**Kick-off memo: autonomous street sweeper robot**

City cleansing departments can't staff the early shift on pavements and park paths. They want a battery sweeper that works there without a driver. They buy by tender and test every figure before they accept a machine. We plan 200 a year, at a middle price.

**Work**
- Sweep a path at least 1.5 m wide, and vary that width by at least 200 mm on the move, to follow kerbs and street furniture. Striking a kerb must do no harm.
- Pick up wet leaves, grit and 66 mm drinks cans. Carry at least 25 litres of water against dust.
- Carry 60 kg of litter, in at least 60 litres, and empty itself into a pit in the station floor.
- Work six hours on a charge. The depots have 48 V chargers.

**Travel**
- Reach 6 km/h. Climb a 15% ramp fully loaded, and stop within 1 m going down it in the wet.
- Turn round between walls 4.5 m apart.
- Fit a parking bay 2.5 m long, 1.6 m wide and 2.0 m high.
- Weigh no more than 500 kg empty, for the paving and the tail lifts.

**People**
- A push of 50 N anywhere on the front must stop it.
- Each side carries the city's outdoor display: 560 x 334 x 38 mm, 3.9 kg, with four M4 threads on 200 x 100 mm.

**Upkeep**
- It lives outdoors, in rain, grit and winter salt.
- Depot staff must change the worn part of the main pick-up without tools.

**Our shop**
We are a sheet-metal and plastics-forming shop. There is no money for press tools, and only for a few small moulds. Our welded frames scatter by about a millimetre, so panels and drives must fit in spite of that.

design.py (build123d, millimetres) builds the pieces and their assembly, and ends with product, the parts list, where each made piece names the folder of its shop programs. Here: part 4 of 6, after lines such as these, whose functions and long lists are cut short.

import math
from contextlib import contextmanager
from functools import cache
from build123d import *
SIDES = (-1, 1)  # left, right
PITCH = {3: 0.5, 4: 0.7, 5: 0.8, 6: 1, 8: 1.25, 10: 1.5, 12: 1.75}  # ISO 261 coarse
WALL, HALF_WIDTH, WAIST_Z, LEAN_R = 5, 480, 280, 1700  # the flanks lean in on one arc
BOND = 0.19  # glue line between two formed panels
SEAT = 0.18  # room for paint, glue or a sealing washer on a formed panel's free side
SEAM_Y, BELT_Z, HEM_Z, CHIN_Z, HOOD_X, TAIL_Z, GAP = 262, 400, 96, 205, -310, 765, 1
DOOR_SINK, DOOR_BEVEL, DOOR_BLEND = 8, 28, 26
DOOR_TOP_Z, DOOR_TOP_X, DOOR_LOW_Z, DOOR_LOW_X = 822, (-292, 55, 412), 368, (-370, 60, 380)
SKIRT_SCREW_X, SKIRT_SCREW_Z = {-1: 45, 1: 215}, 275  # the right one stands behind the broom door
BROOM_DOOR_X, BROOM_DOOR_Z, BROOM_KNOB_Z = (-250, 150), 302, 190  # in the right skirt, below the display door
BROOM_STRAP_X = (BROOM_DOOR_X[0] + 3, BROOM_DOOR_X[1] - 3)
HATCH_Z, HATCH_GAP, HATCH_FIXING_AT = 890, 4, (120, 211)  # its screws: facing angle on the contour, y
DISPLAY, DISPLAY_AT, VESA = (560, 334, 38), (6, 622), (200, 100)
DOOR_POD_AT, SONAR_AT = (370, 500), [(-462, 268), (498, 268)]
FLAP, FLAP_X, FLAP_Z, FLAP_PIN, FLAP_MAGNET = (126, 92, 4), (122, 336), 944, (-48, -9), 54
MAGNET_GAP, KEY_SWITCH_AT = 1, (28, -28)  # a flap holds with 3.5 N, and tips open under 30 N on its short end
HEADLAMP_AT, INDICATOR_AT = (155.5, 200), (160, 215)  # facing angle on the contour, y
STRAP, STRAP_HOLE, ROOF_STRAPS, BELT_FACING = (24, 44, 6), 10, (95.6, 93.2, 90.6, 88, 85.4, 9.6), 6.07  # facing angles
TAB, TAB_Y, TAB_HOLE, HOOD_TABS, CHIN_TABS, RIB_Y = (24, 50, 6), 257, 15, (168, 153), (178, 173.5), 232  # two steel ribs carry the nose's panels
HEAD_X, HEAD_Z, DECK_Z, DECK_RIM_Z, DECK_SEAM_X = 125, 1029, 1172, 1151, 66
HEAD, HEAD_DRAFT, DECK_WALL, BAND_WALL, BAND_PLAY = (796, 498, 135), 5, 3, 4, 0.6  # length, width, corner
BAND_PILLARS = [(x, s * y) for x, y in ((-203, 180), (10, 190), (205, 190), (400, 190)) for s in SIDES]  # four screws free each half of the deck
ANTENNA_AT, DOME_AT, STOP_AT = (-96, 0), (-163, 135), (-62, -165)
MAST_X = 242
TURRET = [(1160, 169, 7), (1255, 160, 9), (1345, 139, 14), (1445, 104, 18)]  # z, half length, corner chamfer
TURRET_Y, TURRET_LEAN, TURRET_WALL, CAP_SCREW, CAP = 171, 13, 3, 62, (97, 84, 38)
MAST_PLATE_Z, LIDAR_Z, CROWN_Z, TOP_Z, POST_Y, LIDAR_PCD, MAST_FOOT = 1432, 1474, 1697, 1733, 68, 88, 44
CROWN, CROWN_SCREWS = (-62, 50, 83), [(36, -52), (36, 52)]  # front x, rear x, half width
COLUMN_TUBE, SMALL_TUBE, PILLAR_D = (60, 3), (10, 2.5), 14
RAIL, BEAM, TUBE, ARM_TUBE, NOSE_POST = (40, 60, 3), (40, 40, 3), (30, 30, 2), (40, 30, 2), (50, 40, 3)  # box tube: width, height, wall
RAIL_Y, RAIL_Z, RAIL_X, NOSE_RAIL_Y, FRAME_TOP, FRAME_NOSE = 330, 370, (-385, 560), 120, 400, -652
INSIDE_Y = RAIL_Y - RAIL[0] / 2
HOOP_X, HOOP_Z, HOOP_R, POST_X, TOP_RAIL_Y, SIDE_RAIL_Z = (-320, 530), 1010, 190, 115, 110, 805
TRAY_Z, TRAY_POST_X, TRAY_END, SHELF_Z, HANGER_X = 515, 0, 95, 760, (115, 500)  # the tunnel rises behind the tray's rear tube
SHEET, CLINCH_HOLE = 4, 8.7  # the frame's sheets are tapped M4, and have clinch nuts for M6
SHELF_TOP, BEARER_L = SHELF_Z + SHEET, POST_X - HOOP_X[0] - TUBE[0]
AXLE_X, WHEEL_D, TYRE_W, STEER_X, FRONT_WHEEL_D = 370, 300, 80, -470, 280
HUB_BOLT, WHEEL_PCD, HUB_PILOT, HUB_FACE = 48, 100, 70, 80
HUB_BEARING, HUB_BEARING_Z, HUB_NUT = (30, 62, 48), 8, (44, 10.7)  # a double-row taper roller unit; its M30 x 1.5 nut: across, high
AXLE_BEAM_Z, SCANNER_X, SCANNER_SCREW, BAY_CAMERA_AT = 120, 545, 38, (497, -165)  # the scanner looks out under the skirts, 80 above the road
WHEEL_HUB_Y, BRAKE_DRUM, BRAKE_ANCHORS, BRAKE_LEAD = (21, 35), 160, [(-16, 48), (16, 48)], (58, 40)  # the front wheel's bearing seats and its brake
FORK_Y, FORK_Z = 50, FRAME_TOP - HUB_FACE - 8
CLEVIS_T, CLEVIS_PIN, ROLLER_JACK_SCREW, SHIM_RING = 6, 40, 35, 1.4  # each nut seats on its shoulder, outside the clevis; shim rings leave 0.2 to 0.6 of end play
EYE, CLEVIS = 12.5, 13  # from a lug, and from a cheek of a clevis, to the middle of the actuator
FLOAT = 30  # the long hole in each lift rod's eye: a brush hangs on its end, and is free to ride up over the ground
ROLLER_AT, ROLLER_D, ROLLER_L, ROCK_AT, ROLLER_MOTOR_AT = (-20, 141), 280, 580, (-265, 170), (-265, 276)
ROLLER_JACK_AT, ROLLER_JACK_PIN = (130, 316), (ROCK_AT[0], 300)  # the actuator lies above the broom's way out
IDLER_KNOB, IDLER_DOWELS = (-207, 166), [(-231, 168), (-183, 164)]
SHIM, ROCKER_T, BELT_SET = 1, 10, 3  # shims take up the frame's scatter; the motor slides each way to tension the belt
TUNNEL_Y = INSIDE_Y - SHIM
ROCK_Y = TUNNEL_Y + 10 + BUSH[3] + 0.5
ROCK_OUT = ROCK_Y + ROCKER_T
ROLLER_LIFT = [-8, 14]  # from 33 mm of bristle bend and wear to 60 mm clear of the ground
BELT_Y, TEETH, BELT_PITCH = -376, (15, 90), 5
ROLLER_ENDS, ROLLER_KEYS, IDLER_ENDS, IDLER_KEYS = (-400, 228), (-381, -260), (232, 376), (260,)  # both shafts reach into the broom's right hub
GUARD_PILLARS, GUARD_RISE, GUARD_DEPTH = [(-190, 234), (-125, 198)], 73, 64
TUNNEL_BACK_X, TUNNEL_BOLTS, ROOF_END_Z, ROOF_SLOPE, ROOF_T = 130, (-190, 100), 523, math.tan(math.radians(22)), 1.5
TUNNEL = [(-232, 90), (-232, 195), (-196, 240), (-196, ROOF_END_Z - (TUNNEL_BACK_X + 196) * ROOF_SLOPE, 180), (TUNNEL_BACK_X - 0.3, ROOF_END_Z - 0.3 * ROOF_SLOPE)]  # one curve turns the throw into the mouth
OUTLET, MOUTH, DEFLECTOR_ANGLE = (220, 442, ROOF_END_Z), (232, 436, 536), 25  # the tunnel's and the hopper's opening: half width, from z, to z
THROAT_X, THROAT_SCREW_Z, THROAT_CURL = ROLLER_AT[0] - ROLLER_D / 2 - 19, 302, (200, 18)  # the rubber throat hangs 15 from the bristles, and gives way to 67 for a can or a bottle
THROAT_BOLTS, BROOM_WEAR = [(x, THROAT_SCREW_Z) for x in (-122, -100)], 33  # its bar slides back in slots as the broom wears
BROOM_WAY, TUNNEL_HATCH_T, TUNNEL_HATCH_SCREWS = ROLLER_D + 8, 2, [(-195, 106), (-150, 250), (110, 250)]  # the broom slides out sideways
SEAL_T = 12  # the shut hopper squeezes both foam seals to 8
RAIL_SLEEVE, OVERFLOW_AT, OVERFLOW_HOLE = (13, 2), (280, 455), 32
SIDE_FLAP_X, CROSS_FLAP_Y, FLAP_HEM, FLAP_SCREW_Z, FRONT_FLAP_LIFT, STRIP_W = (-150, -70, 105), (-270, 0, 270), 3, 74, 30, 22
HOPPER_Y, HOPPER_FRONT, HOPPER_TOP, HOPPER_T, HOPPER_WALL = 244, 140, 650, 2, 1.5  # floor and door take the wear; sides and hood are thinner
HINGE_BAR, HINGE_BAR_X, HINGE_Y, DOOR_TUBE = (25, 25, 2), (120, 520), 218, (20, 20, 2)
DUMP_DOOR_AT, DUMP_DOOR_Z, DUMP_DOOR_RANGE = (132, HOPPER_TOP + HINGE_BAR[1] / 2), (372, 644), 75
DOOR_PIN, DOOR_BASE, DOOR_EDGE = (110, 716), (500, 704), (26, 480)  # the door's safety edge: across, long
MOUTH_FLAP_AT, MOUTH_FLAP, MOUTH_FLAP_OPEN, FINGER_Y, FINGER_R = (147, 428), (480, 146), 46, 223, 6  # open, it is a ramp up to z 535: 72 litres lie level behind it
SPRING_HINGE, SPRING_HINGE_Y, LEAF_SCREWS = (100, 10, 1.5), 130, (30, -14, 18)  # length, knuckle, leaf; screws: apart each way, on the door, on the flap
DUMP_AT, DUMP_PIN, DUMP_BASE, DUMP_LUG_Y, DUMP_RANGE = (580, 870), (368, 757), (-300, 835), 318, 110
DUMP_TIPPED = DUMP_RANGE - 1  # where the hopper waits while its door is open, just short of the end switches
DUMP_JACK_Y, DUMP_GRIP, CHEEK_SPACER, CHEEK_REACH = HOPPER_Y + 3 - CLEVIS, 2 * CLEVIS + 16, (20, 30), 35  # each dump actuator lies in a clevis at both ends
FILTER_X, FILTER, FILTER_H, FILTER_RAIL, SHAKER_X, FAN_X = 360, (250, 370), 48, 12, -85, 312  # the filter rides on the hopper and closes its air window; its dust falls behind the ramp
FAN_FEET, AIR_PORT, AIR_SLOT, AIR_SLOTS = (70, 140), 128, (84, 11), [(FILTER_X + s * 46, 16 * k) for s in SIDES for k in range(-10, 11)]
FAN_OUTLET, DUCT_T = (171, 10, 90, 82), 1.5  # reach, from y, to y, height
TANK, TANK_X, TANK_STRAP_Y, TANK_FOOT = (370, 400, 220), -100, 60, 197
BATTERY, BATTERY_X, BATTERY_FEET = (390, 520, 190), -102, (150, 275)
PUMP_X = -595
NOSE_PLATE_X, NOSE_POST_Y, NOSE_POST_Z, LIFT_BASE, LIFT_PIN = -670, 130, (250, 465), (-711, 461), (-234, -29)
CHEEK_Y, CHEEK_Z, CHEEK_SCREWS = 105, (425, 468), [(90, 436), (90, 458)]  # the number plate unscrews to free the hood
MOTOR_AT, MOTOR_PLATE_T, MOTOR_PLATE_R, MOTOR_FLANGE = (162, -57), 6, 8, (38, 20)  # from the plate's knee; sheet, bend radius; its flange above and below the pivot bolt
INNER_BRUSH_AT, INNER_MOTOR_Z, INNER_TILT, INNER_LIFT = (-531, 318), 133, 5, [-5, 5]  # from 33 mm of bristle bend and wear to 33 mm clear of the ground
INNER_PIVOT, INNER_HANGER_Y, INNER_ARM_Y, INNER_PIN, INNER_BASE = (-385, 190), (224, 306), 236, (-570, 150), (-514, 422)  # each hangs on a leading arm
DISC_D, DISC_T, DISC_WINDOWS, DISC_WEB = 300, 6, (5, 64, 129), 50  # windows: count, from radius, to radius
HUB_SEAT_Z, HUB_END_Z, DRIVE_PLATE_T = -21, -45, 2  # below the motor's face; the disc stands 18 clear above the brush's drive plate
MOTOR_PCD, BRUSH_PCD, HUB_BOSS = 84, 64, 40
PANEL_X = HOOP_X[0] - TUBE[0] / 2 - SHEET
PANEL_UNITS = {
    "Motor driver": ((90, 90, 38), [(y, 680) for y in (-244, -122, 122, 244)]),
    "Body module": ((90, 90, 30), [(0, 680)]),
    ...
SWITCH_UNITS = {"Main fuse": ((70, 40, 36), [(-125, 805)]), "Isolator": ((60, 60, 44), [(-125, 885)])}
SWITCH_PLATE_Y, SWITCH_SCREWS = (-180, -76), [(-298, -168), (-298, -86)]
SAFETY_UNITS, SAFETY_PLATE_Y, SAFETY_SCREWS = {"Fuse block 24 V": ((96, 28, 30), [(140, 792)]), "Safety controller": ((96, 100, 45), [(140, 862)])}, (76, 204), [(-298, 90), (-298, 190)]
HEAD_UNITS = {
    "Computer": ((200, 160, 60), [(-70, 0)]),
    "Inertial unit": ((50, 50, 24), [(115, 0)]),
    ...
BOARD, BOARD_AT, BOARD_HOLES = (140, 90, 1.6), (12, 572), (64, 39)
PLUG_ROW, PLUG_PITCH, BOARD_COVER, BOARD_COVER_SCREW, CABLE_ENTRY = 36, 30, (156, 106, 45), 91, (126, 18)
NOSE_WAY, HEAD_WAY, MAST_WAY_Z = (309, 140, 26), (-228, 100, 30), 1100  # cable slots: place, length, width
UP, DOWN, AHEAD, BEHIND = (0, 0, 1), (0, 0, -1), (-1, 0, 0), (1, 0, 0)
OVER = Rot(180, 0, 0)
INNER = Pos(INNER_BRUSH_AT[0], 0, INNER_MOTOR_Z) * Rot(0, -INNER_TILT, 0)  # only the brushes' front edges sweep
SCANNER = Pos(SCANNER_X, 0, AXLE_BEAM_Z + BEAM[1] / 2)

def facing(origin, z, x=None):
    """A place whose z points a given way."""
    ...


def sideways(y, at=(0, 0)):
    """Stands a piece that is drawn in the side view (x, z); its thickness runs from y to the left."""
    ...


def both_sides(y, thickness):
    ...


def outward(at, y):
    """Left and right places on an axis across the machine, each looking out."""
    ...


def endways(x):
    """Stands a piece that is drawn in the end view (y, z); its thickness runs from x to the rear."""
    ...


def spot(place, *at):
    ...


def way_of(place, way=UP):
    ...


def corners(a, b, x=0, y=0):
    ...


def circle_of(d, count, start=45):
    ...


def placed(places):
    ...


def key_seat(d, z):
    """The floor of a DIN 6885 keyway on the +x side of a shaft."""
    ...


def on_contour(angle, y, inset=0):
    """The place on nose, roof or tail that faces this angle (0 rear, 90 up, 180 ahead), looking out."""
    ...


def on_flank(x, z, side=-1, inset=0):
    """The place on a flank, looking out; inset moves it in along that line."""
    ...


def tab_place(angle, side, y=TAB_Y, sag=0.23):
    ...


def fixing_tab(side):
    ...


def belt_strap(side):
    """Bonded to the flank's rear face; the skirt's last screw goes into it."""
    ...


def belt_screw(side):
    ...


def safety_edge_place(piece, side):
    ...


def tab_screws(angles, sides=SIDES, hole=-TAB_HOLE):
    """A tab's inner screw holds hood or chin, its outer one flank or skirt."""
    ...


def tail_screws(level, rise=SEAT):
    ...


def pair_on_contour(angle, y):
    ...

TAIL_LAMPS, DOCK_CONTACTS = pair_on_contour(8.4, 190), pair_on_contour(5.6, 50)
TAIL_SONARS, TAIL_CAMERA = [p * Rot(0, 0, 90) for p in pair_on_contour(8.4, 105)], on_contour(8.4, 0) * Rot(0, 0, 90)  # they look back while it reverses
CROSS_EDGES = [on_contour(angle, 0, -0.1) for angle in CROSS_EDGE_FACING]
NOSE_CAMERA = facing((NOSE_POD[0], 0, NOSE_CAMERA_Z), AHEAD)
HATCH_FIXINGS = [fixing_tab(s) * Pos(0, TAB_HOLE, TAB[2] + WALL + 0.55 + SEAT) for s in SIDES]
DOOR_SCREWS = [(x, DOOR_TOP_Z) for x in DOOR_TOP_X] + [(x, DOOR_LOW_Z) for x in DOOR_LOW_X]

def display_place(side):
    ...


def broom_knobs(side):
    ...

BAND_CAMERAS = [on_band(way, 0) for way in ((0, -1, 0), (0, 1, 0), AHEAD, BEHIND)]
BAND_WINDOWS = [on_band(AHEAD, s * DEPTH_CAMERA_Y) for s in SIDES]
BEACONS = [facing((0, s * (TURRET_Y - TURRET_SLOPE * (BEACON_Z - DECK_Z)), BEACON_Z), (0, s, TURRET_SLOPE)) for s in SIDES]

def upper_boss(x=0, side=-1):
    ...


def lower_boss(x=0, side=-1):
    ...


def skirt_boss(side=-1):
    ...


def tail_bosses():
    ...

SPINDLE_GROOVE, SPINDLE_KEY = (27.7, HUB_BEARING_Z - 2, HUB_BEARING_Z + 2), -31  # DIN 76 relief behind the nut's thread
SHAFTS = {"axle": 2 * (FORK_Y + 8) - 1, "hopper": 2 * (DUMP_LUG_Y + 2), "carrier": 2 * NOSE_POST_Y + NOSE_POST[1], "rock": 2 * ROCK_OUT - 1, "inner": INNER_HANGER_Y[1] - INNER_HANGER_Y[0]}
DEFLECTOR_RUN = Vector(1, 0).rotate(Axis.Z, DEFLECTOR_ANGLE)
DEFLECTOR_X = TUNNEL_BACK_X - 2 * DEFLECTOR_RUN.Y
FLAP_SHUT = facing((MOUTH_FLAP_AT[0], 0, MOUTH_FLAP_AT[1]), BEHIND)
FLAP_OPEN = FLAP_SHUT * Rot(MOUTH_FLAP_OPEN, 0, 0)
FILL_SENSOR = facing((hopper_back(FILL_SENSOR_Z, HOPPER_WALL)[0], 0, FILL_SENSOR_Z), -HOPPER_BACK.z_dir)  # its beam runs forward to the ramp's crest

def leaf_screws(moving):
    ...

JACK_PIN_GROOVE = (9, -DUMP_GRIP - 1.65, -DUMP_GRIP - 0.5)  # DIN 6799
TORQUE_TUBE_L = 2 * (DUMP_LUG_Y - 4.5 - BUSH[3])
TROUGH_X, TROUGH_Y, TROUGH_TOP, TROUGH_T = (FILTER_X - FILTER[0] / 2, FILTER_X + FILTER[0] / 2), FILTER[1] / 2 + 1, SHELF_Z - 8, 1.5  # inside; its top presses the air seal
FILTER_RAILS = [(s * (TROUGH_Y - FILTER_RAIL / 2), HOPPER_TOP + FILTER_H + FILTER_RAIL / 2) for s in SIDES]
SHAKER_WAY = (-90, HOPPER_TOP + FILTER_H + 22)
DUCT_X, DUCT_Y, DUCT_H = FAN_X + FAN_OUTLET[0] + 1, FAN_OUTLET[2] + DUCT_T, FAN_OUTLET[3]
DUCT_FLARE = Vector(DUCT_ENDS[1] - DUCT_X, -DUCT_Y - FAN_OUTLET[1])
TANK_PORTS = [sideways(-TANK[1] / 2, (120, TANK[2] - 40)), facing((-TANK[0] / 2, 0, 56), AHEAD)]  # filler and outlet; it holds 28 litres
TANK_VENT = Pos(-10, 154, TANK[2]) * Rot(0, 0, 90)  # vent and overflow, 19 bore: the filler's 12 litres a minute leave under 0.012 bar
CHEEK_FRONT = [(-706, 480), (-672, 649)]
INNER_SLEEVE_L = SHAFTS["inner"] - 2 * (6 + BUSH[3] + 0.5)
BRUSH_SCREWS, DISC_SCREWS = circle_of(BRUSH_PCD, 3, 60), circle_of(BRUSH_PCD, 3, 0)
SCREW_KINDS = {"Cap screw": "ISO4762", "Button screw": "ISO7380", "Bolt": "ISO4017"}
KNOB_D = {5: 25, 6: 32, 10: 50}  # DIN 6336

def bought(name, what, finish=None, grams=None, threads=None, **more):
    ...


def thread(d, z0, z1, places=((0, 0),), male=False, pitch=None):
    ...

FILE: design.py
for name, what, grams in (
    ("Motor driver", "two-channel brushless driver 48 V 2 x 25 A with safe torque off, CAN", 400),
    ("Body module", "lamp and sensor module 24 V 5 A, CAN", 250),
    ("Distributor", "two-pole distribution block 48 V 150 A with branch fuses", 350),
    ("Fuse block", "two-pole distribution block 48 V 40 A with branch fuses", 150),
    ("Fuse block 24 V", "two-pole blade fuse block 24 V 40 A with fuses of 20, 5, 5 and 3 A", 120),
    ("Fuse block 12 V", "two-pole blade fuse block 12 V 30 A with fuses of 15 and 4 A", 90),
    ("Safety controller", "two-channel safety controller 24 V 3 A, PL e, with coded plugs", 450),
    ("Traction driver", "two-channel servo driver 48 V 2 x 50 A with three brake outputs, safe torque off and a safe creep input, CAN", 1100),
    ("Actuator driver", "ten-channel actuator driver 24 V 10 x 10 A with a safe enable for each direction, CAN", 650),
    ("Actuator contactor", "contactor 24 V 50 A, 24 V coil, with a mirror contact", 250),
    ("Main fuse", "fuse 125 A 80 V in a covered holder", 150),
    ("Isolator", "battery isolator switch 48 V 200 A", 250),
    ("Contactor", "contactor 48 V 150 A, 24 V coil, with precharge and a mirror contact", 450),
    ("Converter 24 V", "DC converter 48 V to 24 V 20 A", 550),
    ("Converter 12 V", "DC converter 48 V to 12 V 20 A", 550),
    ("Computer", "fanless navigation computer 12 V 60 W", 2400),
    ("Inertial unit", "inertial unit with satellite receiver 12 V 2 W", 120),
    ("Router", "5G router with Ethernet switch 12 V 8 W", 300),
):
    bought(name, what, "aluminium", grams)


# ======== Where each copy stands, in the order of assembly

PLACES, BODIES, JOINS, ORDER, JOINTS, LOOPS, DRIVES = {}, {"frame": []}, [], [], [], [], []
STOPS, BENCHES, MOVING = [], [ORDER], ["frame"]


def copy_of(piece, place, body=None):
    PLACES.setdefault(piece, []).append(place)
    name = f"{piece}-{len(PLACES[piece])}"
    BODIES.setdefault(body or MOVING[-1], []).append(name)
    return name


def place_of(name):
    piece, _, number = name.rpartition("-")
    return PLACES[piece][int(number) - 1]


def step(names, way, travel=60):
    """way: where the copies come from, a list of moves outward, or how they are laid in place."""
    how = {"in_place": way} if isinstance(way, str) else {"path": way} if isinstance(way, list) else {"from": way, "travel": travel}
    BENCHES[-1].append({"put": names, **how})


def fit(piece, place, way=None, travel=60, body=None, **joins):
    """Adds a copy; it comes along its own z unless a way is given. weld=, glue=, press= name what it is joined to."""
    name = copy_of(piece, place, body)
    step([name], way_of(place) if way is None else way, travel)
    JOINS.extend([name, other, how] for how, others in joins.items() for other in ([others] if isinstance(others, str) else others))
    return name


def fit_unit(pieces, places, bodies, way, travel=60):
    """The fixed and the moving part of a bought unit go in together."""
    names = [copy_of(*args) for args in zip(pieces, places if isinstance(places, list) else [places] * 2, bodies)]
    step(names, way, travel)
    return names


def screws(kind, d, length, places, base=Location(), room=4, onward=None):
    """All that go into tapped metal get medium thread locker. onward: the way out of a narrow place."""
    piece = f"{kind} M{d}x{length}"
    bought(piece, f"{SCREW_KINDS[kind]} M{d}x{length}" + " A2" * (kind == "Button screw"), "blackened steel" if kind == "Button screw" else None)
    return [fit(piece, base * p, onward and [way_of(base * p) * (length + room), onward], length + room) for p in placed(places)]


def panel_screws(length, places, finish="blackened steel"):
    piece = f"Flange screw M5x{length}"
    bought(piece, f"flanged button head screw M5 x {length}, stainless A2", finish, 4, thread(5, 0, -length, male=True))
    for place in places:
        fit(piece, place, travel=length + 4)


def knobs(d, length, places):
    piece = f"Star knob M{d}x{length}"
    bought(piece, f"star knob {KNOB_D[d]} with a stainless stud M{d} x {length}", "black plastic", 4 * d, thread(d, 0, -length, male=True))
    for place in places:
        fit(piece, place, travel=length + 4)


@contextmanager
def bench(name, way, travel=60):
    """What is fitted inside is built aside, then put on as one."""
    BENCHES.append([])
    yield
    steps = BENCHES.pop()
    BENCHES[-1].append({"group": name, "steps": steps})
    step([f"@{name}"], way, travel)


@contextmanager
def on(body):
    MOVING.append(body)
    yield
    MOVING.pop()


def joint(name, parent, body, at, axis, limits=None, kind="hinge", **more):
    JOINTS.append({"name": name, "type": kind, "on": parent, "moves": body, "at": at, "axis": axis, **({"range": limits} if limits else {}), **more})


def drive(name, by, rated, peak, speed, brake=False):
    DRIVES.append({"joint": name, "by": by, "rated": rated, "peak": peak, "speed": speed, "brake": brake})


def hand(side):
    return "left" if side < 0 else "right"


def across(side):
    return (0, side, 0)


def xz(at, y=0):
    return Vector(at[0], y, at[1])


def through_panel(piece, place, grip, nut="Panel nut", seat=SEAT):
    name = fit(piece, place * Pos(0, 0, seat))
    fit(nut, place * Pos(0, 0, -grip) * OVER, travel=28)
    return name


def clinch_nuts(sheet, places, face):
    """face: the side of the sheet that they stand on."""
    for at in places:
        fit("Clinch nut", Pos(*at) * face, travel=10, press=sheet)


def underside(z):
    return Pos(0, 0, z) * OVER


def slot_screws(length, places, onward=None):
    for place in places:
        fit("Washer", place, onward and [way_of(place) * 12, onward], 6)
        screws("Cap screw", 6, length, [(0, 0, 1.6)], place, 12, onward)


def end_washer(place):
    fit("End washer", place, travel=15)
    screws("Cap screw", 8, 16, [(0, 0, 3)], place)


def jack(name, pieces, base, tip, axis, parent, child, way, reach=None):
    """An actuator between two pins: its case swivels, its rod slides, and a loop closes at the far pin."""
    along = (tip - base).normalized()
    case = facing(base, axis, tuple(along))
    names = fit_unit(pieces, [case, case * Pos(reach or (tip - base).length, 0)], [f"{name} case", f"{name} rod"], way)
    joint(f"{name} swivel", parent, f"{name} case", base, axis)
    joint(f"{name} stroke", f"{name} case", f"{name} rod", base, along, kind="slide")
    LOOPS.append({"between": [f"{name} rod", child], "at": tip, "axis": axis})
    return names


def jack_pins(out, *ends):
    for at, body in ends:
        fit("Small shoulder screw", facing(at, out) * Pos(0, 0, -EYE), travel=38, body=body)


def shoulder_pin(piece, length, middle, half):
    """Through a fork whose cheeks end half each way from its middle."""
    shoulder = middle * Pos(0, 0, half - length)
    fit(piece, shoulder, travel=length + 14)
    for k in range(int((length - 2 * half) / SHIM_RING)):
        fit("Shim ring", middle * OVER * Pos(0, 0, half + k * SHIM_RING), travel=18)
    fit("Lock nut", shoulder * OVER, travel=15)


def clevis_pin(at, side=-1, half=CLEVIS + CLEVIS_T):
    shoulder_pin("Clevis screw", CLEVIS_PIN, facing(at, across(side)), half)


def bolt_through(length, places, grip):
    for place in places:
        screws("Button screw", 5, length, [place])
        fit("Flap nut", place * Pos(0, 0, -grip) * OVER, travel=11)


def lay_flap(flap, clamp, face, t=4):
    """face: the wall's face at the row of screws, looking toward the flap."""
    fit(flap, face, travel=6)
    fit(clamp, face * Pos(0, 0, t), travel=6)


def hang_flap(flap, clamp, row, face, sheet=2, t=4, length=16):
    lay_flap(flap, clamp, face, t)
    bolt_through(length, [face * Pos(a, 0, t + 2) for a in row], sheet + t + 2)


def hang_side_flap(s):
    wall = TUNNEL_Y + TUNNEL_HATCH_T
    for piece, y, t in (("Side flap", wall, 4), ("Side strip", wall + 4, 2)):
        fit(piece, both_sides(y, t)[s > 0] * Pos(0, FLAP_SCREW_Z), across(s), 6)
    bolt_through(16, [facing((x, s * (wall + 6), FLAP_SCREW_Z), across(s)) for x in SIDE_FLAP_X], TUNNEL_HATCH_T + 6)


def cross_wall(x, z, out):
    """An upright place that looks to the rear (1) or ahead (-1)."""
    return facing((x, 0, z), (out, 0, 0), across(out))


def fit_broom_drive(s, key):
    """The key in one of the broom's hubs, and the collar beside it."""
    place = facing(xz(ROLLER_AT, s * ROLLER_L / 2), across(s))
    fit("Key", facing(xz(ROLLER_AT), across(1)) * key_seat(20, key))
    fit("Shaft collar", place, travel=120)
    fit("Set screw", place * facing((-16, 0, 7), AHEAD), travel=10)


def fit_roller_bearing(place):
    fit_unit(["Flange bearing", "Bearing insert"], place, ["rocker", "roller"], way_of(place), 80)
    screws("Bolt", 10, 20, [(s * 45, 0, 11) for s in SIDES], place)
    fit("Set screw", place * facing((-16, 0, 29.3), AHEAD), travel=10, body="roller")


def weld_frame():
    front, rear = HOOP_X
    beam = fit("Cross beam", facing((front, -INSIDE_Y, RAIL_Z), across(1)), UP)
    rails = [fit("Rail", facing((RAIL_X[0], s * RAIL_Y, RAIL_Z), BEHIND), across(s), weld=beam) for s in SIDES]
    for x in TUNNEL_BOLTS:
        for place, rail in zip(outward((x, RAIL_Z), INSIDE_Y), rails):
            fit("Rail sleeve", place, weld=rail)
    plates = [fit("Axle plate", p, DOWN, weld=rail) for p, rail in zip(both_sides(INSIDE_Y - 10, 10), rails)]
    axles = [fit("Axle beam", facing((AXLE_X + s * 98, 10 - INSIDE_Y, AXLE_BEAM_Z), across(1)), DOWN, 100, weld=plates) for s in SIDES]
    fit("Scanner bracket", SCANNER, weld=axles[1])
    noses = [fit("Nose rail", facing((FRAME_NOSE, s * NOSE_RAIL_Y, RAIL_Z), BEHIND), AHEAD, weld=beam) for s in SIDES]
    fit("End plate", endways(FRAME_NOSE - 10), AHEAD, weld=noses)
    nose_deck = fit("Nose deck", Pos(0, 0, FRAME_TOP), weld=noses)
    for place in both_sides(INNER_HANGER_Y[0], 6) + both_sides(INNER_HANGER_Y[1] - 6, 6):
        fit("Inner hanger", place, AHEAD, weld=beam)
    for place in both_sides(INNER_ARM_Y, 8):
        fit("Inner jack lug", place, UP, weld=nose_deck)
    fit("Roller jack lug", sideways(ROCK_OUT), DOWN, weld=rails[1])
    posts = [fit("Tray post", Pos(TRAY_POST_X, s * RAIL_Y, FRAME_TOP), weld=rail) for s, rail in zip(SIDES, rails)]
    hoops = [fit("Hoop", endways(x), UP, weld=rails) for x in HOOP_X]
    levels = ((front, TRAY_Z, hoops[0]), (TRAY_POST_X, TRAY_Z, posts), (front, SHELF_Z, hoops[0]))
    ties = [fit("Cross tube", facing((x, 15 - RAIL_Y, z - 15), across(1)), BEHIND, weld=to) for x, z, to in levels]
    with bench("battery tray", UP):
        clinch_nuts(fit("Battery tray", Pos(0, 0, TRAY_Z), weld=ties[:2]), corners(*BATTERY_FEET, BATTERY_X), underside(TRAY_Z))
    fit("Electrics panel", endways(PANEL_X), AHEAD, weld=ties[::2])
    tops = [fit("Long tube", facing((front + 15, s * TOP_RAIL_Y, HOOP_Z), BEHIND), UP, weld=hoops) for s in SIDES]
    with bench("shelf", [(0, 0, 10), (-900, 0, 0)]):
        shelf = fit("Shelf", Pos(0, 0, SHELF_Z), weld=ties[2])
        clinch_nuts(shelf, corners(*FAN_FEET, FAN_X), underside(SHELF_Z))
    for s, top in zip(SIDES, tops):
        for x in HANGER_X:
            fit("Shelf hanger", Pos(x, s * TOP_RAIL_Y, SHELF_TOP), across(s), weld=[top, shelf])
    bearer = fit("Shelf bearer", facing((POST_X, -BEARER_L / 2, SHELF_Z - 15), across(1)), DOWN, weld=shelf)
    for s in SIDES:
        fit("Shelf bearer", facing((front + 15, s * TOP_RAIL_Y, SHELF_Z - 15), BEHIND), DOWN, weld=[shelf, bearer, ties[2]])
    floor = fit("Duct floor", Pos(0, 0, SHELF_TOP), weld=shelf)
    duct = fit("Exhaust duct", Location(), weld=floor)
    fit("Duct side", facing((DUCT_X + 1, FAN_OUTLET[1], SHELF_TOP + DUCT_T), DUCT_FLARE.cross(Vector(UP)), tuple(DUCT_FLARE)), travel=10, weld=[floor, duct])
    with bench("head plate", UP):
        clinch_nuts(fit("Head plate", Pos(0, 0, HEAD_Z - SHEET), weld=tops), corners(MAST_FOOT, MAST_FOOT, MAST_X), underside(HEAD_Z - SHEET))
    for k, s in enumerate(SIDES):
        fit("Hopper lug", both_sides(DUMP_LUG_Y - 4, 6)[k], BEHIND, weld=hoops[1])
        for y in (DUMP_JACK_Y - DUMP_GRIP / 2, DUMP_JACK_Y + CLEVIS):
            fit("Dump jack lug", both_sides(y, 8)[k], UP, weld=ties[2])
        side = fit("Long tube", facing((front + 15, s * RAIL_Y, SIDE_RAIL_Z), BEHIND), across(s), weld=hoops)
        for x in DOOR_TOP_X:
            fit("Upper boss", upper_boss(x, s)[0], weld=side)
        for x in DOOR_LOW_X:
            fit("Lower boss", lower_boss(x, s)[0], weld=rails[k])
        tab = fit("Skirt tab", Pos(SKIRT_SCREW_X[s], 0) * both_sides(RAIL_Y + 8, 6)[k], DOWN, weld=rails[k])
        fit("Skirt boss", skirt_boss(s)[0], weld=tab)
        rib = fit("Nose rib", both_sides(RIB_Y, SHEET)[k], AHEAD, weld=[nose_deck, hoops[0]])
        for place in [*(tab_place(angle, s) for angle in CHIN_TABS + HOOD_TABS), fixing_tab(s)]:
            fit("Panel tab", place, weld=rib)


def on_panel(y, z):
    return facing((PANEL_X, y, z), AHEAD, across(-1))


def screw_on(units, locate):
    for piece, (size, places) in units.items():
        for at in places:
            fit(piece, locate(*at))
            screws("Cap screw", 4, 8, [(s * (size[0] / 2 + 8), 0, 3) for s in SIDES], locate(*at))

def fit_electrics():
    fit("Head grommet", Pos(HEAD_WAY[0], 0, HEAD_Z) * Rot(0, 0, 90), press="Head plate-1")
    screw_on(PANEL_UNITS, on_panel)
    screw_on(HEAD_UNITS, lambda x, y: Pos(x, y, HEAD_Z))
    board = on_panel(*BOARD_AT) * Pos(0, 0, 12 - SHEET)
    for at in corners(*BOARD_HOLES):
        fit("Standoff", board * Pos(*at, -12), BEHIND, 20, press="Electrics panel-1")
    fit("Control board", board)
    screws("Cap screw", 3, 8, corners(*BOARD_HOLES), board * Pos(0, 0, BOARD[2]))
    place = on_panel(*BOARD_AT)
    fit("Board seal", place, glue="Electrics panel-1")
    with bench("board cover", AHEAD):
        lid = fit("Board cover", place)
        for s in SIDES:
            fit("Cable entry", place * Pos(0, s * PLUG_ROW, BOARD_COVER[2]), press=lid)
    screws("Cap screw", 4, 16, [(s * BOARD_COVER_SCREW, 0, 12) for s in SIDES], place)


def fit_hub(body, place, motor):
    out, back = way_of(place), way_of(place, DOWN)
    with bench(f"{body} hub", out, 80):
        housing = fit("Hub housing", place)
        fit("Lip seal", place * Pos(0, 0, 58), press=housing)
        seat = place * Pos(0, 0, HUB_BEARING_Z)
        _, cones = fit_unit(["Hub bearing outer", "Hub bearing inner"], seat, ["frame", body], back, 80)
        fit("Circlip", seat * OVER, snap=housing)
        with on(body):
            fit("Spindle", place, travel=130, press=cones)
            fit("Hub nut", seat * OVER, travel=70)
            fit("Key", place * key_seat(22, SPINDLE_KEY), travel=10)
    by = fit_unit([f"{motor} motor", f"{motor} output"], place, ["frame", body], back, 50)
    screws("Cap screw", 8, 35, corners(HUB_BOLT, HUB_BOLT), place * Pos(0, 0, 12))
    return by


def fit_running_gear():
    for s, place in zip(SIDES, outward((AXLE_X, WHEEL_D / 2), INSIDE_Y)):
        body = f"{hand(s)} wheel"
        by = fit_hub(body, place, "Traction")
        with on(body):
            fit("Rear wheel", place * Pos(0, 0, HUB_FACE))
            screws("Bolt", 10, 16, circle_of(WHEEL_PCD, 4), place * Pos(0, 0, HUB_FACE + 6))
        joint(body, "frame", body, place.position, across(-1))
        drive(body, by, 65, 110, 820, brake=True)  # 3.2 Nm at 3000 rpm through 22:1: 7.7 km/h, and a 15% ramp fully loaded
    by = fit_hub("fork", facing((STEER_X, 0, FRAME_TOP), DOWN, across(1)), "Steering")
    centre = (STEER_X, FRONT_WHEEL_D / 2)
    with on("fork"):
        with bench("fork", DOWN):
            top = fit("Fork crown", Pos(STEER_X, 0, FORK_Z))
            for place in both_sides(FORK_Y, 8):
                fit("Fork leg", Pos(STEER_X, 0) * place, DOWN, weld=top)
        screws("Bolt", 10, 20, circle_of(WHEEL_PCD, 4), Pos(STEER_X, 0, FORK_Z) * OVER)
        with bench("front wheel", DOWN, 200):
            rim = fit("Front wheel", sideways(0, centre), body="front wheel")
            for s, place in zip(SIDES, outward(centre, WHEEL_HUB_Y[0])):
                outer, _ = fit_unit(["Wheel bearing outer", "Wheel bearing inner"], place, ["front wheel", "fork"], way_of(place))
                JOINS.append([outer, rim, "press"])
                if s < 0:
                    fit("Distance tube", place * OVER)
            fit("Front brake", sideways(0, centre))
        fit("Wheel spacer", facing(xz(centre, WHEEL_HUB_Y[1]), across(1)), DOWN)
        fit("Front axle", sideways(SHAFTS["axle"] / 2, centre), travel=130)
        for place in outward(centre, FORK_Y + 8):
            end_washer(place)
        screws("Cap screw", 8, 20, BRAKE_ANCHORS, sideways(-FORK_Y - 8, centre))
    joint("steering", "frame", "fork", (STEER_X, 0, FRAME_TOP), UP, [-80, 80])
    drive("steering", by, 50, 120, 45)
    joint("front wheel", "fork", "front wheel", xz(centre), across(-1))


def fit_roller():
    sides = both_sides(TUNNEL_Y - 3, 3)
    with bench("tunnel", DOWN, 450):
        roof = fit("Tunnel roof", sideways(0))
        back = fit("Tunnel back", Location(), BEHIND, weld=roof)
        for s, finger in zip(SIDES, both_sides(FINGER_Y, 4)):
            run = Vector(-DEFLECTOR_RUN.X, s * DEFLECTOR_RUN.Y)
            fit("Deflector", facing((DEFLECTOR_X, s * OUTLET[0], 0), run.cross(Vector(UP)), tuple(run)) * Pos(0, 0, s - 1), across(s), 120, weld=[roof, back])
            fit("Flap finger", finger, BEHIND, weld=back)
        for s, place, pivot in zip(SIDES, sides, outward(ROCK_AT, TUNNEL_Y)):
            with bench(f"{hand(s)} tunnel side", across(s)):
                side = fit("Tunnel side", place, weld=[roof, back])
                clinch_nuts(side, map(xz, TUNNEL_HATCH_SCREWS), facing((0, s * (TUNNEL_Y - 3), 0), across(-s)))
                clinch_nuts(side, map(xz, THROAT_BOLTS), facing((0, s * TUNNEL_Y, 0), across(s)))
            fit("Rock sleeve", pivot, weld=side)
        for k, pivot in enumerate(outward(ROCK_AT, TUNNEL_Y + 10)):
            fit("Pivot bush", pivot, press=f"Rock sleeve-{k + 1}")
        with bench("throat", [(40, 0, 0), (0, 0, -300)]):
            fit("Throat bar", Location())
            hang_flap("Throat flap", "Cross strip", CROSS_FLAP_Y, cross_wall(THROAT_X, THROAT_SCREW_Z, 1), sheet=3)
        slot_screws(12, [place * OVER for at in THROAT_BOLTS for place in outward(at, TUNNEL_Y - 6)])
    for x in TUNNEL_BOLTS:
        for place in outward((x, RAIL_Z), RAIL_Y + RAIL[0] / 2):
            fit("Shim", place * Pos(0, 0, -RAIL[0] - SHIM), DOWN)
            screws("Bolt", 8, 55, [place])
            fit("Lock nut", place * Pos(0, 0, -RAIL[0] - SHIM - 3) * OVER, [way_of(place, DOWN) * 20, (-100, 0, 0), (0, 0, -400)])
    fit("Mouth seal", endways(TUNNEL_BACK_X + 2), glue=back)
    fit("Tunnel hatch", sideways(-TUNNEL_Y), [(0, 0, -50), (0, -200, 0)])
    screws("Cap screw", 6, 10, [sideways(-TUNNEL_Y - TUNNEL_HATCH_T, at) for at in TUNNEL_HATCH_SCREWS])
    axis = facing(xz(ROLLER_AT), across(1))
    with on("roller"), bench("roller", DOWN, 250):
        fit("Roller shaft", axis)
        fit_broom_drive(-1, ROLLER_KEYS[1])
    hang_side_flap(-1)
    motor = sideways(-ROCK_Y, ROLLER_MOTOR_AT)
    with on("rocker"):
        fit("Rock shaft", sideways(SHAFTS["rock"] / 2, ROCK_AT), travel=700)
        for piece, s, place, end in zip(("Drive arm", "Idler arm"), SIDES, both_sides(ROCK_Y, ROCKER_T), outward(ROCK_AT, ROCK_OUT)):
            with bench(piece.lower(), across(s), 90):
                arm = fit(piece, place)
                for at in IDLER_DOWELS * (s > 0):
                    fit("Dowel", facing(xz(at, ROCK_Y), across(1)), press=arm)
                for at in GUARD_PILLARS * (s < 0):
                    fit("Guard pillar", sideways(-ROCK_OUT, at))
                    screws("Button screw", 5, 16, [facing(xz(at, -ROCK_Y), across(1))])
            end_washer(end)
        fit_roller_bearing(sideways(-ROCK_OUT, ROLLER_AT))
        by = fit_unit(["Roller motor", "Roller motor shaft"], motor, ["rocker", "roller rotor"], [(0, 110, 0), (-70, 0, 0), (0, 0, -400)])
        slot_screws(20, [motor * Pos(*at, ROCKER_T) for at in circle_of(70, 4)])
    small, large = facing(xz(ROLLER_MOTOR_AT, BELT_Y - 10), across(1)), sideways(BELT_Y + 10, ROLLER_AT)
    fit("Key", axis * key_seat(20, ROLLER_KEYS[0]), travel=10, body="roller")
    for piece, place, body, reach in (("Motor pulley", small, "roller rotor", 11), ("Roller pulley", large, "roller", 16)):
        fit(piece, place, across(-1), body=body)
        fit("Set screw", place * facing((-reach, 0, 26), AHEAD), travel=10, body=body)
    with on("rocker"):
        fit("Belt", sideways(BELT_Y + 7.5), "wound")  # endless: it slips over the pulleys while the motor is slid in
        fit("Belt guard", sideways(-ROCK_OUT - GUARD_RISE))
        screws("Button screw", 5, 12, GUARD_PILLARS, sideways(-ROCK_OUT - GUARD_RISE - DECK_WALL - SEAT))
    hang_flap("Front flap", "Cross strip", CROSS_FLAP_Y, cross_wall(TUNNEL[0][0] - ROOF_T / 2, FLAP_SCREW_Z + FRONT_FLAP_LIFT, -1), ROOF_T, 2, 12)
    lay_flap("Cross flap", "Cross strip", cross_wall(TUNNEL_BACK_X + 2, FLAP_SCREW_Z, 1))
    hang_flap("Return flap", "Cross strip", CROSS_FLAP_Y, cross_wall(TUNNEL_BACK_X, FLAP_SCREW_Z, -1), sheet=8, length=25)
    base, tip = (xz(at, ROCK_OUT + EYE) for at in (ROLLER_JACK_AT, ROLLER_JACK_PIN))
    lift = jack("roller jack", ["Roller jack", "Roller rod"], base, tip, across(1), "frame", "rocker", across(1), (tip - base).length + FLOAT)  # it pushes to lift
    for at, plate, body in ((base, 8, "frame"), (tip, ROCKER_T, "rocker")):  # each screw's shoulder runs right through its plate
        place = facing(at, across(1)) * Pos(0, 0, -EYE - plate)
        fit("Lock nut", place * OVER, DOWN, 20, body)
        fit("Roller jack screw", place, travel=ROLLER_JACK_SCREW + 14, body=body)
    joint("roller lift", "frame", "rocker", xz(ROCK_AT), across(-1), ROLLER_LIFT)
    drive("roller lift", lift, 250, 250, 5, brake=True)  # 2000 N on 126 mm
    joint("roller", "rocker", "roller", xz(ROLLER_AT), across(1))
    joint("roller motor", "rocker", "roller rotor", xz(ROLLER_MOTOR_AT), across(1))
    drive("roller motor", by, 1.9, 3.8, 18000)  # 6:1 belt: 500 rpm and 11 Nm at the roller


def fit_brush(name, place, parent, piece, turning, way):
    """A gearmotor on its plate, with hub and brush under it; a front brush has a disc and a drive plate too."""
    down, front = way_of(place, DOWN), piece == "Front brush"
    seat = place * Pos(0, 0, HUB_END_Z - DRIVE_PLATE_T if front else HUB_SEAT_Z)
    by = fit_unit(["Brush motor", "Brush shaft"], place, [parent, name], way)
    screws("Cap screw", 6, 16, circle_of(MOTOR_PCD, 4), place * underside(-MOTOR_PLATE_T))
    with on(name):
        if front:
            with bench(f"{name} hub", down):
                fit("Disc hub", place)
                fit("Brush disc", place * Pos(0, 0, HUB_SEAT_Z - DISC_T))
                screws("Button screw", 5, 16, DISC_SCREWS, place * Pos(0, 0, HUB_SEAT_Z))
        else:
            fit("Brush hub", place, down)
        end_washer(place * underside(HUB_END_Z))  # the key carries the torque, so that neither way of turning undoes this screw
        if front:
            fit("Drive plate", seat, down)
        fit(piece, seat, down)
        screws("Cap screw", 8, 35 if front else 30, BRUSH_SCREWS, seat * underside(-20))
    joint(name, parent, name, place.position, way_of(place) * turning)
    drive(name, by, 12, 24, 600)  # 0.48 Nm at 3000 rpm through 30:1


def fit_inner_brushes():
    for k, s in enumerate(SIDES):
        name, middle = f"{hand(s)} inner", facing(xz(INNER_PIVOT, s * sum(INNER_HANGER_Y) / 2), across(s))
        body, ends = f"{name} arm", [middle, middle * OVER]
        with on(body), bench(body, DOWN, 350):
            sleeve = fit("Inner sleeve", middle * Pos(0, 0, -INNER_SLEEVE_L / 2))
            arm = fit("Inner arm", both_sides(INNER_ARM_Y, 8)[k], across(-s), weld=sleeve)
            fit("Inner bracket", INNER * Rot(0, 0, 90 - 90 * s), across(s), weld=arm)
            for end in ends:
                fit("Pivot bush", end * Pos(0, 0, INNER_SLEEVE_L / 2), press=sleeve)
            fit_brush(f"{name} brush", INNER * Pos(0, s * INNER_BRUSH_AT[1]) * Rot(0, 0, 180), body, "Inner brush", s, way_of(INNER))
        fit("Inner shaft", middle * Pos(0, 0, -SHAFTS["inner"] / 2), travel=100)
        for end in ends:
            end_washer(end * Pos(0, 0, SHAFTS["inner"] / 2))
        base, tip = (xz(at, s * (INNER_ARM_Y - EYE)) for at in (INNER_BASE, INNER_PIN))
        by = jack(f"{name} jack", ["Inner jack", "Inner rod"], base, tip, across(1), "frame", body, [(0, -40 * s, 0), (45, 0, 0), (0, 0, 330), (-500, 0, 0)])
        jack_pins(across(-s), (base, "frame"), (tip, body))
        joint(f"{name} lift", "frame", body, middle.position, across(1), INNER_LIFT)
        drive(f"{name} lift", by, 84, 84, 8, brake=True)  # 500 N on 168 mm or more


def fit_supplies():
    tray = Pos(BATTERY_X, 0, TRAY_Z + SHEET)
    fit("Battery", tray, across(-1), 700)
    screws("Cap screw", 6, 12, corners(*BATTERY_FEET), tray * Pos(0, 0, 4))
    shelf = Pos(TANK_X, 0, SHELF_TOP)
    with bench("tank", [(0, 0, 2), (-500, 0, 0)]):
        vessel = fit("Water tank", shelf)
        for port in TANK_PORTS:
            fit("Tank fitting", shelf * port, press=vessel)
        for s in SIDES:
            fit("Tank strap", shelf * Pos(0, s * TANK_STRAP_Y), travel=230)
    screws("Cap screw", 4, 8, corners(TANK_FOOT, TANK_STRAP_Y), shelf * Pos(0, 0, 1.5), room=180)
    fit("Overflow elbow", shelf * TANK_VENT, press=vessel)
    fit("Overflow elbow", endways(TUNNEL_BACK_X + 2) * Pos(*OVERFLOW_AT) * Rot(0, 0, 90), travel=20, press="Tunnel back-1")
    for piece, feet, units in (("Switch plate", SWITCH_SCREWS, SWITCH_UNITS), ("Safety plate", SAFETY_SCREWS, SAFETY_UNITS)):
        fit(piece, Location(), AHEAD)
        screws("Cap screw", 4, 8, feet, Pos(0, 0, SHELF_TOP + SHEET), room=180)
        screw_on(units, on_panel)
    pump = Pos(PUMP_X, 0, FRAME_TOP + 10)
    fit("Pump", pump)
    screws("Button screw", 5, 12, [(s * 32, 0, 3) for s in SIDES], pump)


def fit_fan():
    place = Pos(FAN_X, 0, SHELF_TOP)
    fit("Air seal", Pos(0, 0, SHELF_Z - SEAL_T), DOWN, glue="Shelf-1")
    by = fit_unit(["Fan", "Impeller"], place, ["frame", "impeller"], [(0, 0, 78), (0, 600, 0)])
    screws("Cap screw", 6, 12, corners(*FAN_FEET), place * Pos(0, 0, 3))
    joint("fan", "frame", "impeller", place.position, DOWN)  # clockwise from above, into its outlet
    drive("fan", by, 0.7, 1.2, 20000)


def weld_filter_box(hood):
    with bench("filter box", UP):
        trough = fit("Filter trough", Location(), weld=hood)
        for s, place, at in zip(SIDES, both_sides(TROUGH_Y, TROUGH_T), FILTER_RAILS):
            with bench(f"{hand(s)} filter end", across(s)):
                end = fit("Filter end", place, weld=[trough, hood])
                fit("Filter rail", facing((TROUGH_X[1], *at), AHEAD), across(-s), weld=end)


def fit_filter():
    box, front = Pos(FILTER_X, 0, HOPPER_TOP), TROUGH_X[0] - 2
    with bench("filter", AHEAD, 400):  # a drawer: with the hopper tipped, it pulls out behind the machine
        fit("Dust filter", box)
        shaker = box * Pos(SHAKER_X, 0, FILTER_H) * Rot(0, 0, 90)
        fit("Shaker", shaker)
        screws("Cap screw", 5, 8, [(s * 48, 0, 3) for s in SIDES], shaker)
    fit("Cable bush", facing((front, *SHAKER_WAY), AHEAD), press=fit("Filter cover", endways(front), AHEAD))
    for at in FILTER_RAILS:
        fit("Wing screw", facing((front, *at), AHEAD))


def fit_bay_guards():
    """Both stay on the frame, and watch the hopper's whole stroke."""
    fit("Scanner", SCANNER, DOWN)
    screws("Button screw", 5, 12, corners(SCANNER_SCREW, SCANNER_SCREW), SCANNER * Pos(0, 0, SHEET))
    through_panel("Bay camera", Pos(*BAY_CAMERA_AT) * underside(SHELF_Z) * Rot(0, 0, 90), SHEET, seat=0)


def dump_pin(at, side, head_y):
    place = facing(xz(at, side * head_y), across(side))
    fit("Dump pin", place, travel=DUMP_GRIP + 6)
    fit("E clip", place * Pos(0, 0, JACK_PIN_GROOVE[1] + 0.03), AHEAD, 20)


def fit_mouth_flap():
    face, grip = -SPRING_HINGE[1] / 2, HOPPER_T + SPRING_HINGE[2]
    for s in SIDES:
        fit_unit(["Fixed hinge leaf", "Moving hinge leaf"], [p * Pos(s * SPRING_HINGE_Y, 0) for p in (FLAP_SHUT, FLAP_OPEN)], ["dump door", "mouth flap"], BEHIND)
    bolt_through(12, [FLAP_SHUT * Pos(*at, face - HOPPER_T) * OVER for at in leaf_screws(moving=False)], grip)
    with on("mouth flap"):
        fit("Mouth flap", FLAP_OPEN, way_of(FLAP_OPEN, across(1)))
        bolt_through(12, [FLAP_OPEN * Pos(*at, face) * OVER for at in leaf_screws(moving=True)], grip)
    joint("mouth flap", "dump door", "mouth flap", FLAP_SHUT.position, across(-1), [0, MOUTH_FLAP_OPEN])


def fit_dump_door(hood):
    hinges = [xz(DUMP_DOOR_AT, s * HINGE_Y) for s in SIDES]
    bars = [fit("Hinge bar", facing((HINGE_BAR_X[0], p.Y, p.Z), BEHIND), UP, weld=hood) for p in hinges]
    for place in both_sides(HINGE_BAR[0] / 2, CLEVIS_T):
        fit("Door jack lug", Pos(0, HINGE_Y) * place, UP, weld=bars[1])
    base, tip = xz(DOOR_BASE, HINGE_Y), xz(DOOR_PIN, HINGE_Y)
    by = jack("door jack", ["Door jack", "Door rod"], base, tip, across(1), "hopper", "dump door", AHEAD)
    clevis_pin(base, half=HINGE_BAR[0] / 2 + CLEVIS_T)
    with on("dump door"):
        with bench("dump door", AHEAD, 140):
            door = fit("Dump door", Location())
            tube = fit("Door tube", sideways(HOPPER_Y, (HOPPER_FRONT - DOOR_TUBE[0] / 2, DUMP_DOOR_Z[1] - DOOR_TUBE[1] / 2)), AHEAD, weld=door)
            for piece, hinge in zip(("Door ear", "Door crank"), hinges):
                for place in both_sides(CLEVIS, CLEVIS_T):
                    fit(piece, Pos(0, hinge.Y) * place, UP, weld=tube)
            fit("Door safety edge", sideways(0, (HOPPER_FRONT + HOPPER_T / 2, DUMP_DOOR_Z[0] - 2)), DOWN, glue=door)
            fit_mouth_flap()
        for s, hinge in zip(SIDES, hinges):
            clevis_pin(hinge, -s)
        clevis_pin(tip)
    joint("dump door", "hopper", "dump door", xz(DUMP_DOOR_AT), across(1), [0, DUMP_DOOR_RANGE], after={"dump": DUMP_TIPPED})
    drive("dump door", by, 68, 68, 8, brake=True)  # 2000 N on 34 mm when open; shut, on 53 mm, it holds 106 Nm against the 85 of a full load


def fit_hopper():
    with on("hopper"), bench("hopper", BEHIND, 1000):
        hood = fit("Hopper hood", sideways(0))
        floor = fit("Hopper floor", sideways(0), DOWN, weld=hood)
        for s, side, pad in zip(SIDES, both_sides(HOPPER_Y - HOPPER_WALL, HOPPER_WALL), both_sides(HOPPER_Y, 3)):
            fit("Hopper pad", pad, across(s), weld=fit("Hopper side", side, across(s), weld=[hood, floor]))
        tube = fit("Torque tube", sideways(TORQUE_TUBE_L / 2, DUMP_AT), UP)
        for k, place in enumerate(both_sides(HOPPER_Y + 3, 10)):
            arm, inward = fit("Hopper arm", place, across(SIDES[k]), 80, weld=[f"Hopper pad-{k + 1}", tube]), across(-SIDES[k])
            spacer = fit("Cheek spacer", both_sides(DUMP_JACK_Y - CLEVIS, 2 * CLEVIS)[k] * Pos(DUMP_PIN[0] + CHEEK_REACH, DUMP_PIN[1]), inward, weld=arm)
            fit("Arm cheek", both_sides(DUMP_JACK_Y - CLEVIS - CLEVIS_T, CLEVIS_T)[k], inward, weld=spacer)
        weld_filter_box(hood)
        for place, _, _ in tail_bosses():
            fit("Tail boss", place, weld=hood)
        for place in outward(DUMP_AT, TORQUE_TUBE_L / 2):
            fit("Pivot bush", place, press=tube)
        through_panel("Fill sensor", FILL_SENSOR, HOPPER_WALL, seat=0)
        fit_dump_door(hood)
        fit_filter()
        for s in SIDES:
            base, tip = (xz(at, s * DUMP_JACK_Y) for at in (DUMP_BASE, DUMP_PIN))
            by = jack(f"{hand(s)} dump jack", ["Dump jack", "Dump rod"], base, tip, across(1), "frame", "hopper", UP)
            dump_pin(DUMP_PIN, s, DUMP_JACK_Y + CLEVIS + 10)
    fit("Hopper shaft", sideways(SHAFTS["hopper"] / 2, DUMP_AT), travel=660)
    joint("dump", "frame", "hopper", xz(DUMP_AT), across(-1), [0, DUMP_RANGE])
    for s, end in zip(SIDES, outward(DUMP_AT, SHAFTS["hopper"] / 2)):
        end_washer(end)
        dump_pin(DUMP_BASE, s, DUMP_JACK_Y + DUMP_GRIP / 2)
    drive("dump", by, 680, 680, 5.5, brake=True)  # both actuators together, 2500 N each on 137 mm or more; only the right one is named


def fit_mast():
    foot, plate = Pos(MAST_X, 0, HEAD_Z), Pos(MAST_X, 0, MAST_PLATE_Z)
    with bench("mast", UP):
        column = fit("Mast column", foot * Pos(0, 0, 6), weld=fit("Mast foot", foot))
        top = fit("Mast plate", plate, weld=column)
        for s in SIDES:
            fit("Mast post", plate * Pos(0, s * POST_Y, 6), weld=top)
        fit("Cable bush", plate * Pos(0, 0, 6), press=top)
        fit("Cable bush", facing((MAST_X + COLUMN_TUBE[0] / 2, 0, MAST_WAY_Z), BEHIND), press=column)
        for at in circle_of(LIDAR_PCD, 3, 0):
            fit("Lidar spacer", plate * Pos(*at, 6))
        fit("Puck lidar", Pos(MAST_X, 0, LIDAR_Z))
        screws("Cap screw", 4, 50, circle_of(LIDAR_PCD, 3, 0), plate * OVER)
    screws("Cap screw", 6, 16, corners(MAST_FOOT, MAST_FOOT), foot * Pos(0, 0, 6))
    for at in BAND_PILLARS:
        fit("Band pillar", Pos(*at, HEAD_Z))
        screws("Button screw", 5, 16, [Pos(*at, HEAD_Z - 4) * OVER])


def fit_ports(panel):
    for x, name, pieces in zip(FLAP_X, ("water flap", "charge flap"), (("Water coupling", "Blanking plug"), ("Charge socket", "Key switch"))):
        place = on_flank(x, FLAP_Z)
        with bench(f"{name} port", way_of(place, DOWN)):
            cup = fit("Port cup", place, glue=panel)
            for piece, at in zip(pieces, ((0, 0), KEY_SWITCH_AT)):
                through_panel(piece, place * Pos(*at, -39), 3, seat=0)
            fit("Magnet", place * Pos(FLAP_MAGNET, 0, -FLAP[2] - 3 - MAGNET_GAP), glue=cup)
            with on(name), bench(name, way_of(place)):
                lid = fit("Service flap", place)
                fit("Magnet", place * Pos(FLAP_MAGNET, 0, -FLAP[2]), way_of(place, DOWN), glue=lid)
            for pin in outward(FLAP_PIN, FLAP[1] / 2 - 14):
                fit("Flap pin", place * pin, glue=cup)
        joint(name, "frame", name, spot(place, FLAP_PIN[0], 0, FLAP_PIN[1]), way_of(place, across(-1)), [0, 100], holds_by="hand")  # shut, its magnets hold it


def fit_side(s):
    side = hand(s).capitalize()
    with bench(f"{hand(s)} side", across(s), 300):
        upper = fit(f"{side} flank", Location())
        for x in (-560, 560):  # tongues behind the skirt's edge
            fit("Seam strap", on_flank(x, BELT_Z + 10, s, WALL + 0.35) * OVER, travel=20, glue=upper)
        fit("Seam strap", belt_strap(s), AHEAD, 20, glue=upper)
        for angle in ROOF_STRAPS:
            fit("Seam strap", on_contour(angle, s * SEAM_Y, WALL + 0.12) * Rot(0, 0, 90) * OVER, travel=20, glue=[upper, "Roof-1"])
        fit("Upper safety edge", safety_edge_place("Upper safety edge", s), glue=upper)
        if s < 0:
            fit_ports(upper)
    with bench(f"{hand(s)} skirt", across(s), 300):
        lower = fit(f"{side} skirt", Location())
        fit("Lower safety edge", safety_edge_place("Lower safety edge", s), glue=lower)
        for at in SONAR_AT:
            fit("Sonar pod", on_flank(*at, s, -BOND / 3), glue=lower)
            through_panel("Sonar", on_flank(*at, s, -28), 28 + WALL + 0.25)
        if s > 0:
            for x, turned_by in zip(BROOM_STRAP_X, (90, -90)):  # the broom door lies on these
                fit("Seam strap", on_flank(x, BROOM_KNOB_Z, s, WALL + 0.12 + STRAP[2]) * Rot(0, 0, turned_by), across(-s), 20, glue=lower)
    panel_screws(12, [*tab_screws(HOOD_TABS + CHIN_TABS, [s], TAB_HOLE), belt_screw(s)])
    panel_screws(16, [on_flank(SKIRT_SCREW_X[s], SKIRT_SCREW_Z, s, -SEAT)])
    screen = display_place(s)
    with bench(f"{hand(s)} door", way_of(screen)):
        door = fit(f"{side} door", Location())
        for a in SIDES:
            fit("Display strap", screen * Rot(0, 0, 90 - 90 * a) * endways(VESA[0] / 2), way_of(screen, DOWN), glue=door)
        fit("Display glass", screen, glue=fit("Display", screen))
        screws("Cap screw", 4, 10, corners(VESA[0] / 2, VESA[1] / 2), screen * Pos(0, 0, -DISPLAY[2] - 2) * OVER)
        pod = on_flank(*DOOR_POD_AT, s, DOOR_SINK - WALL)
        fit("Door pod", pod * Pos(0, 0, SEAT), glue=door)
        through_panel("Depth camera", pod * Pos(-16, 0, 15), 15 + WALL + 0.05)
    panel_screws(20, [on_flank(*at, s, DOOR_SINK - WALL - SEAT) for at in DOOR_SCREWS], "stainless steel")


def fit_shell():
    for s in SIDES:
        fit_side(s)
    roof = fit("Roof", Location(), travel=700)  # bonded to both flanks, with sealant in the seams: the three are one shell
    fit("Hatch seal", Location(), (1, 0, -1), 12, glue=[roof, "Left flank-1", "Right flank-1"])
    fit("Chin", Location(), AHEAD)
    panel_screws(12, tab_screws(CHIN_TABS))

def fit_broom():
    """It goes in through the broom door, as it does at every change."""
    axis, out, seat = facing(xz(ROLLER_AT), across(1)), across(1), ROCK_OUT + ROCKER_T
    fit("Roller brush", axis, travel=800, body="roller")
    with bench("right tunnel hatch", [(0, 9, 0), (70, 0, 0), (0, 60, 0), (-76, 0, 0), (0, 150, 0)]):
        fit("Tunnel hatch", sideways(TUNNEL_Y + TUNNEL_HATCH_T))
        hang_side_flap(1)
    knobs(6, 10, [facing(xz(at, TUNNEL_Y + TUNNEL_HATCH_T), out) for at in TUNNEL_HATCH_SCREWS])
    with on("rocker"):
        with bench("idler", [(0, 90, 0), (30, 0, 0), (0, 190, 0)]):
            fit("Idler plate", sideways(seat))
            with on("roller"), bench("idler shaft", DOWN):
                fit("Idler shaft", axis)
                fit_broom_drive(1, IDLER_KEYS[0])
            fit_roller_bearing(facing(xz(ROLLER_AT, seat), out))
        knobs(10, 20, [facing(xz(IDLER_KNOB, seat), out)])
    fit("Broom door", Location(), out)
    knobs(5, 12, broom_knobs(1))


def fit_hood():
    """Fitted last. The hatch comes off by hand, over isolator and main fuse; number plate and hood lay drivers, board and pump open."""
    with bench("hood", (-1, 0, 1), 200):
        hood = fit("Hood", Location())
        for piece, at in (("Headlamp", HEADLAMP_AT), ("Indicator", INDICATOR_AT)):
            for place in pair_on_contour(*at):
                through_panel(piece, place, WALL + 0.06)
        with bench("nose pod", AHEAD):
            fit("Nose pod", Location(), glue=hood)
            through_panel("Camera", NOSE_CAMERA, 3, seat=0)
    panel_screws(12, tab_screws(HOOD_TABS))
    middle = on_contour(HATCH_FIXING_AT[0], 0)
    fit("Hatch", Location(), way_of(middle), body="hatch")
    fixings = {f"{hand(s)} hatch screw": 18 * 360 for s in SIDES}
    for (name, undone), place in zip(fixings.items(), HATCH_FIXINGS):
        fit("Hatch screw", place, body=name)
        joint(name, "frame", name, place.position, way_of(place), [0, undone], "screw", pitch=PITCH[5], comes_out=True)
    joint("hatch", "frame", "hatch", middle.position, way_of(middle), [0, 300], "slide", loose=True, after=fixings)
    with bench("number plate", AHEAD):
        low, high = (xz(p) for p in CHEEK_FRONT)
        sign = fit("Number plate", facing(low, Vector(across(1)).cross(high - low), across(1)) * Pos(0, 26))
        for s, place in zip(SIDES, both_sides(CHEEK_Y, 4)):
            cheek = fit("Nose cheek", place, across(s), weld=sign)
            fit("Cheek foot", facing((NOSE_PLATE_X - 2 - 2 * s, 0, 0), (s, 0, 0), across(s)), BEHIND, weld=cheek)
    screws("Cap screw", 6, 10, [facing((NOSE_PLATE_X - 4, s * y, z), AHEAD) for s in SIDES for y, z in CHEEK_SCREWS], room=60, onward=(0, 0, 700))


def fit_tail():
    with on("hopper"):
        with bench("tail", BEHIND):
            panels = [fit("Tail", Location()), fit("Bumper", Location(), DOWN)]
            for s in SIDES:
                fit("Seam strap", on_contour(BELT_FACING, s * 200, WALL + 0.08) * Rot(0, 0, 90) * OVER, glue=panels)
            for piece, places in (("Tail lamp", TAIL_LAMPS), ("Dock contact", DOCK_CONTACTS), ("Depth camera", [TAIL_CAMERA]), ("Sonar", TAIL_SONARS)):
                for place in places:
                    through_panel(piece, place, WALL + 0.05)
            for place, panel in zip(CROSS_EDGES, panels):
                fit("Cross safety edge", place, glue=panel)
        panel_screws(16, tail_screws(1) + tail_screws(-1))


def fit_head():
    with bench("camera band", UP, 700):
        fit("Camera band", Location())
        for piece, places in (("Camera", BAND_CAMERAS), ("Depth camera", BAND_WINDOWS)):
            for place in places:
                through_panel(piece, place, BAND_WALL)
    fit("Band seal", Location(), "wound", glue="Roof-1")
    tower, top = Pos(MAST_X, 0), TURRET[-1][0]
    with bench("turret", UP, 600):
        shell = fit("Turret", tower)
        fit("Mast boot", tower * Pos(0, 0, top + SEAT), glue=shell)
        for place in BEACONS:
            through_panel("Beacon lamp", tower * place, TURRET_WALL + 0.02)
            fit("Beacon dome", tower * place * Pos(0, 0, BOND), glue=shell)
        for half in (0, 180):
            place = tower * Pos(0, 0, top + SEAT) * Rot(0, 0, half)
            with bench(f"turret cap {half}", UP):
                cap = fit("Turret cap", place)
                for s in SIDES:
                    fit("Insert", place * Pos(CAP_SCREW, s * CAP_SCREW) * OVER, press=cap)  # heat-set
        screws("Button screw", 5, 12, corners(CAP_SCREW, CAP_SCREW), tower * Pos(0, 0, top - TURRET_WALL) * OVER)
        fit("Deck seal", Location(), (-1, 0, -1), 30, glue=fit("Rear deck", Location(), DOWN, glue=shell))
    with bench("front deck", (-0.05, 0, 1), 30):
        fit("Front deck", Location())
        for piece, at in (("Antenna", ANTENNA_AT), ("Radio dome", (DOME_AT[0], -DOME_AT[1])), ("Rain sensor", DOME_AT)):
            through_panel(piece, Pos(*at, DECK_Z), DECK_WALL)
        through_panel("Stop button", Pos(*STOP_AT, DECK_Z), DECK_WALL, "Button nut")
    screws("Button screw", 5, 16, BAND_PILLARS, Pos(0, 0, DECK_Z + SEAT))
    plate = Pos(MAST_X, 0, CROWN_Z)
    with bench("crown", UP, 120):
        fit("Cable bush", plate * Pos(0, 0, 5), press=fit("Crown plate", plate))
        fit("Dome lidar", plate * OVER)
        screws("Cap screw", 4, 10, circle_of(LIDAR_PCD, 3, 0), plate * Pos(0, 0, 5))
    for s in SIDES:
        fit("Post nut", plate * Pos(0, s * POST_Y, 5))
    with bench("crown cover", UP):
        lid = fit("Crown cover", plate)
        for at in CROWN_SCREWS:
            fit("Insert", plate * Pos(*at, 5) * OVER, press=lid)  # heat-set
    screws("Button screw", 5, 12, CROWN_SCREWS, plate * OVER)
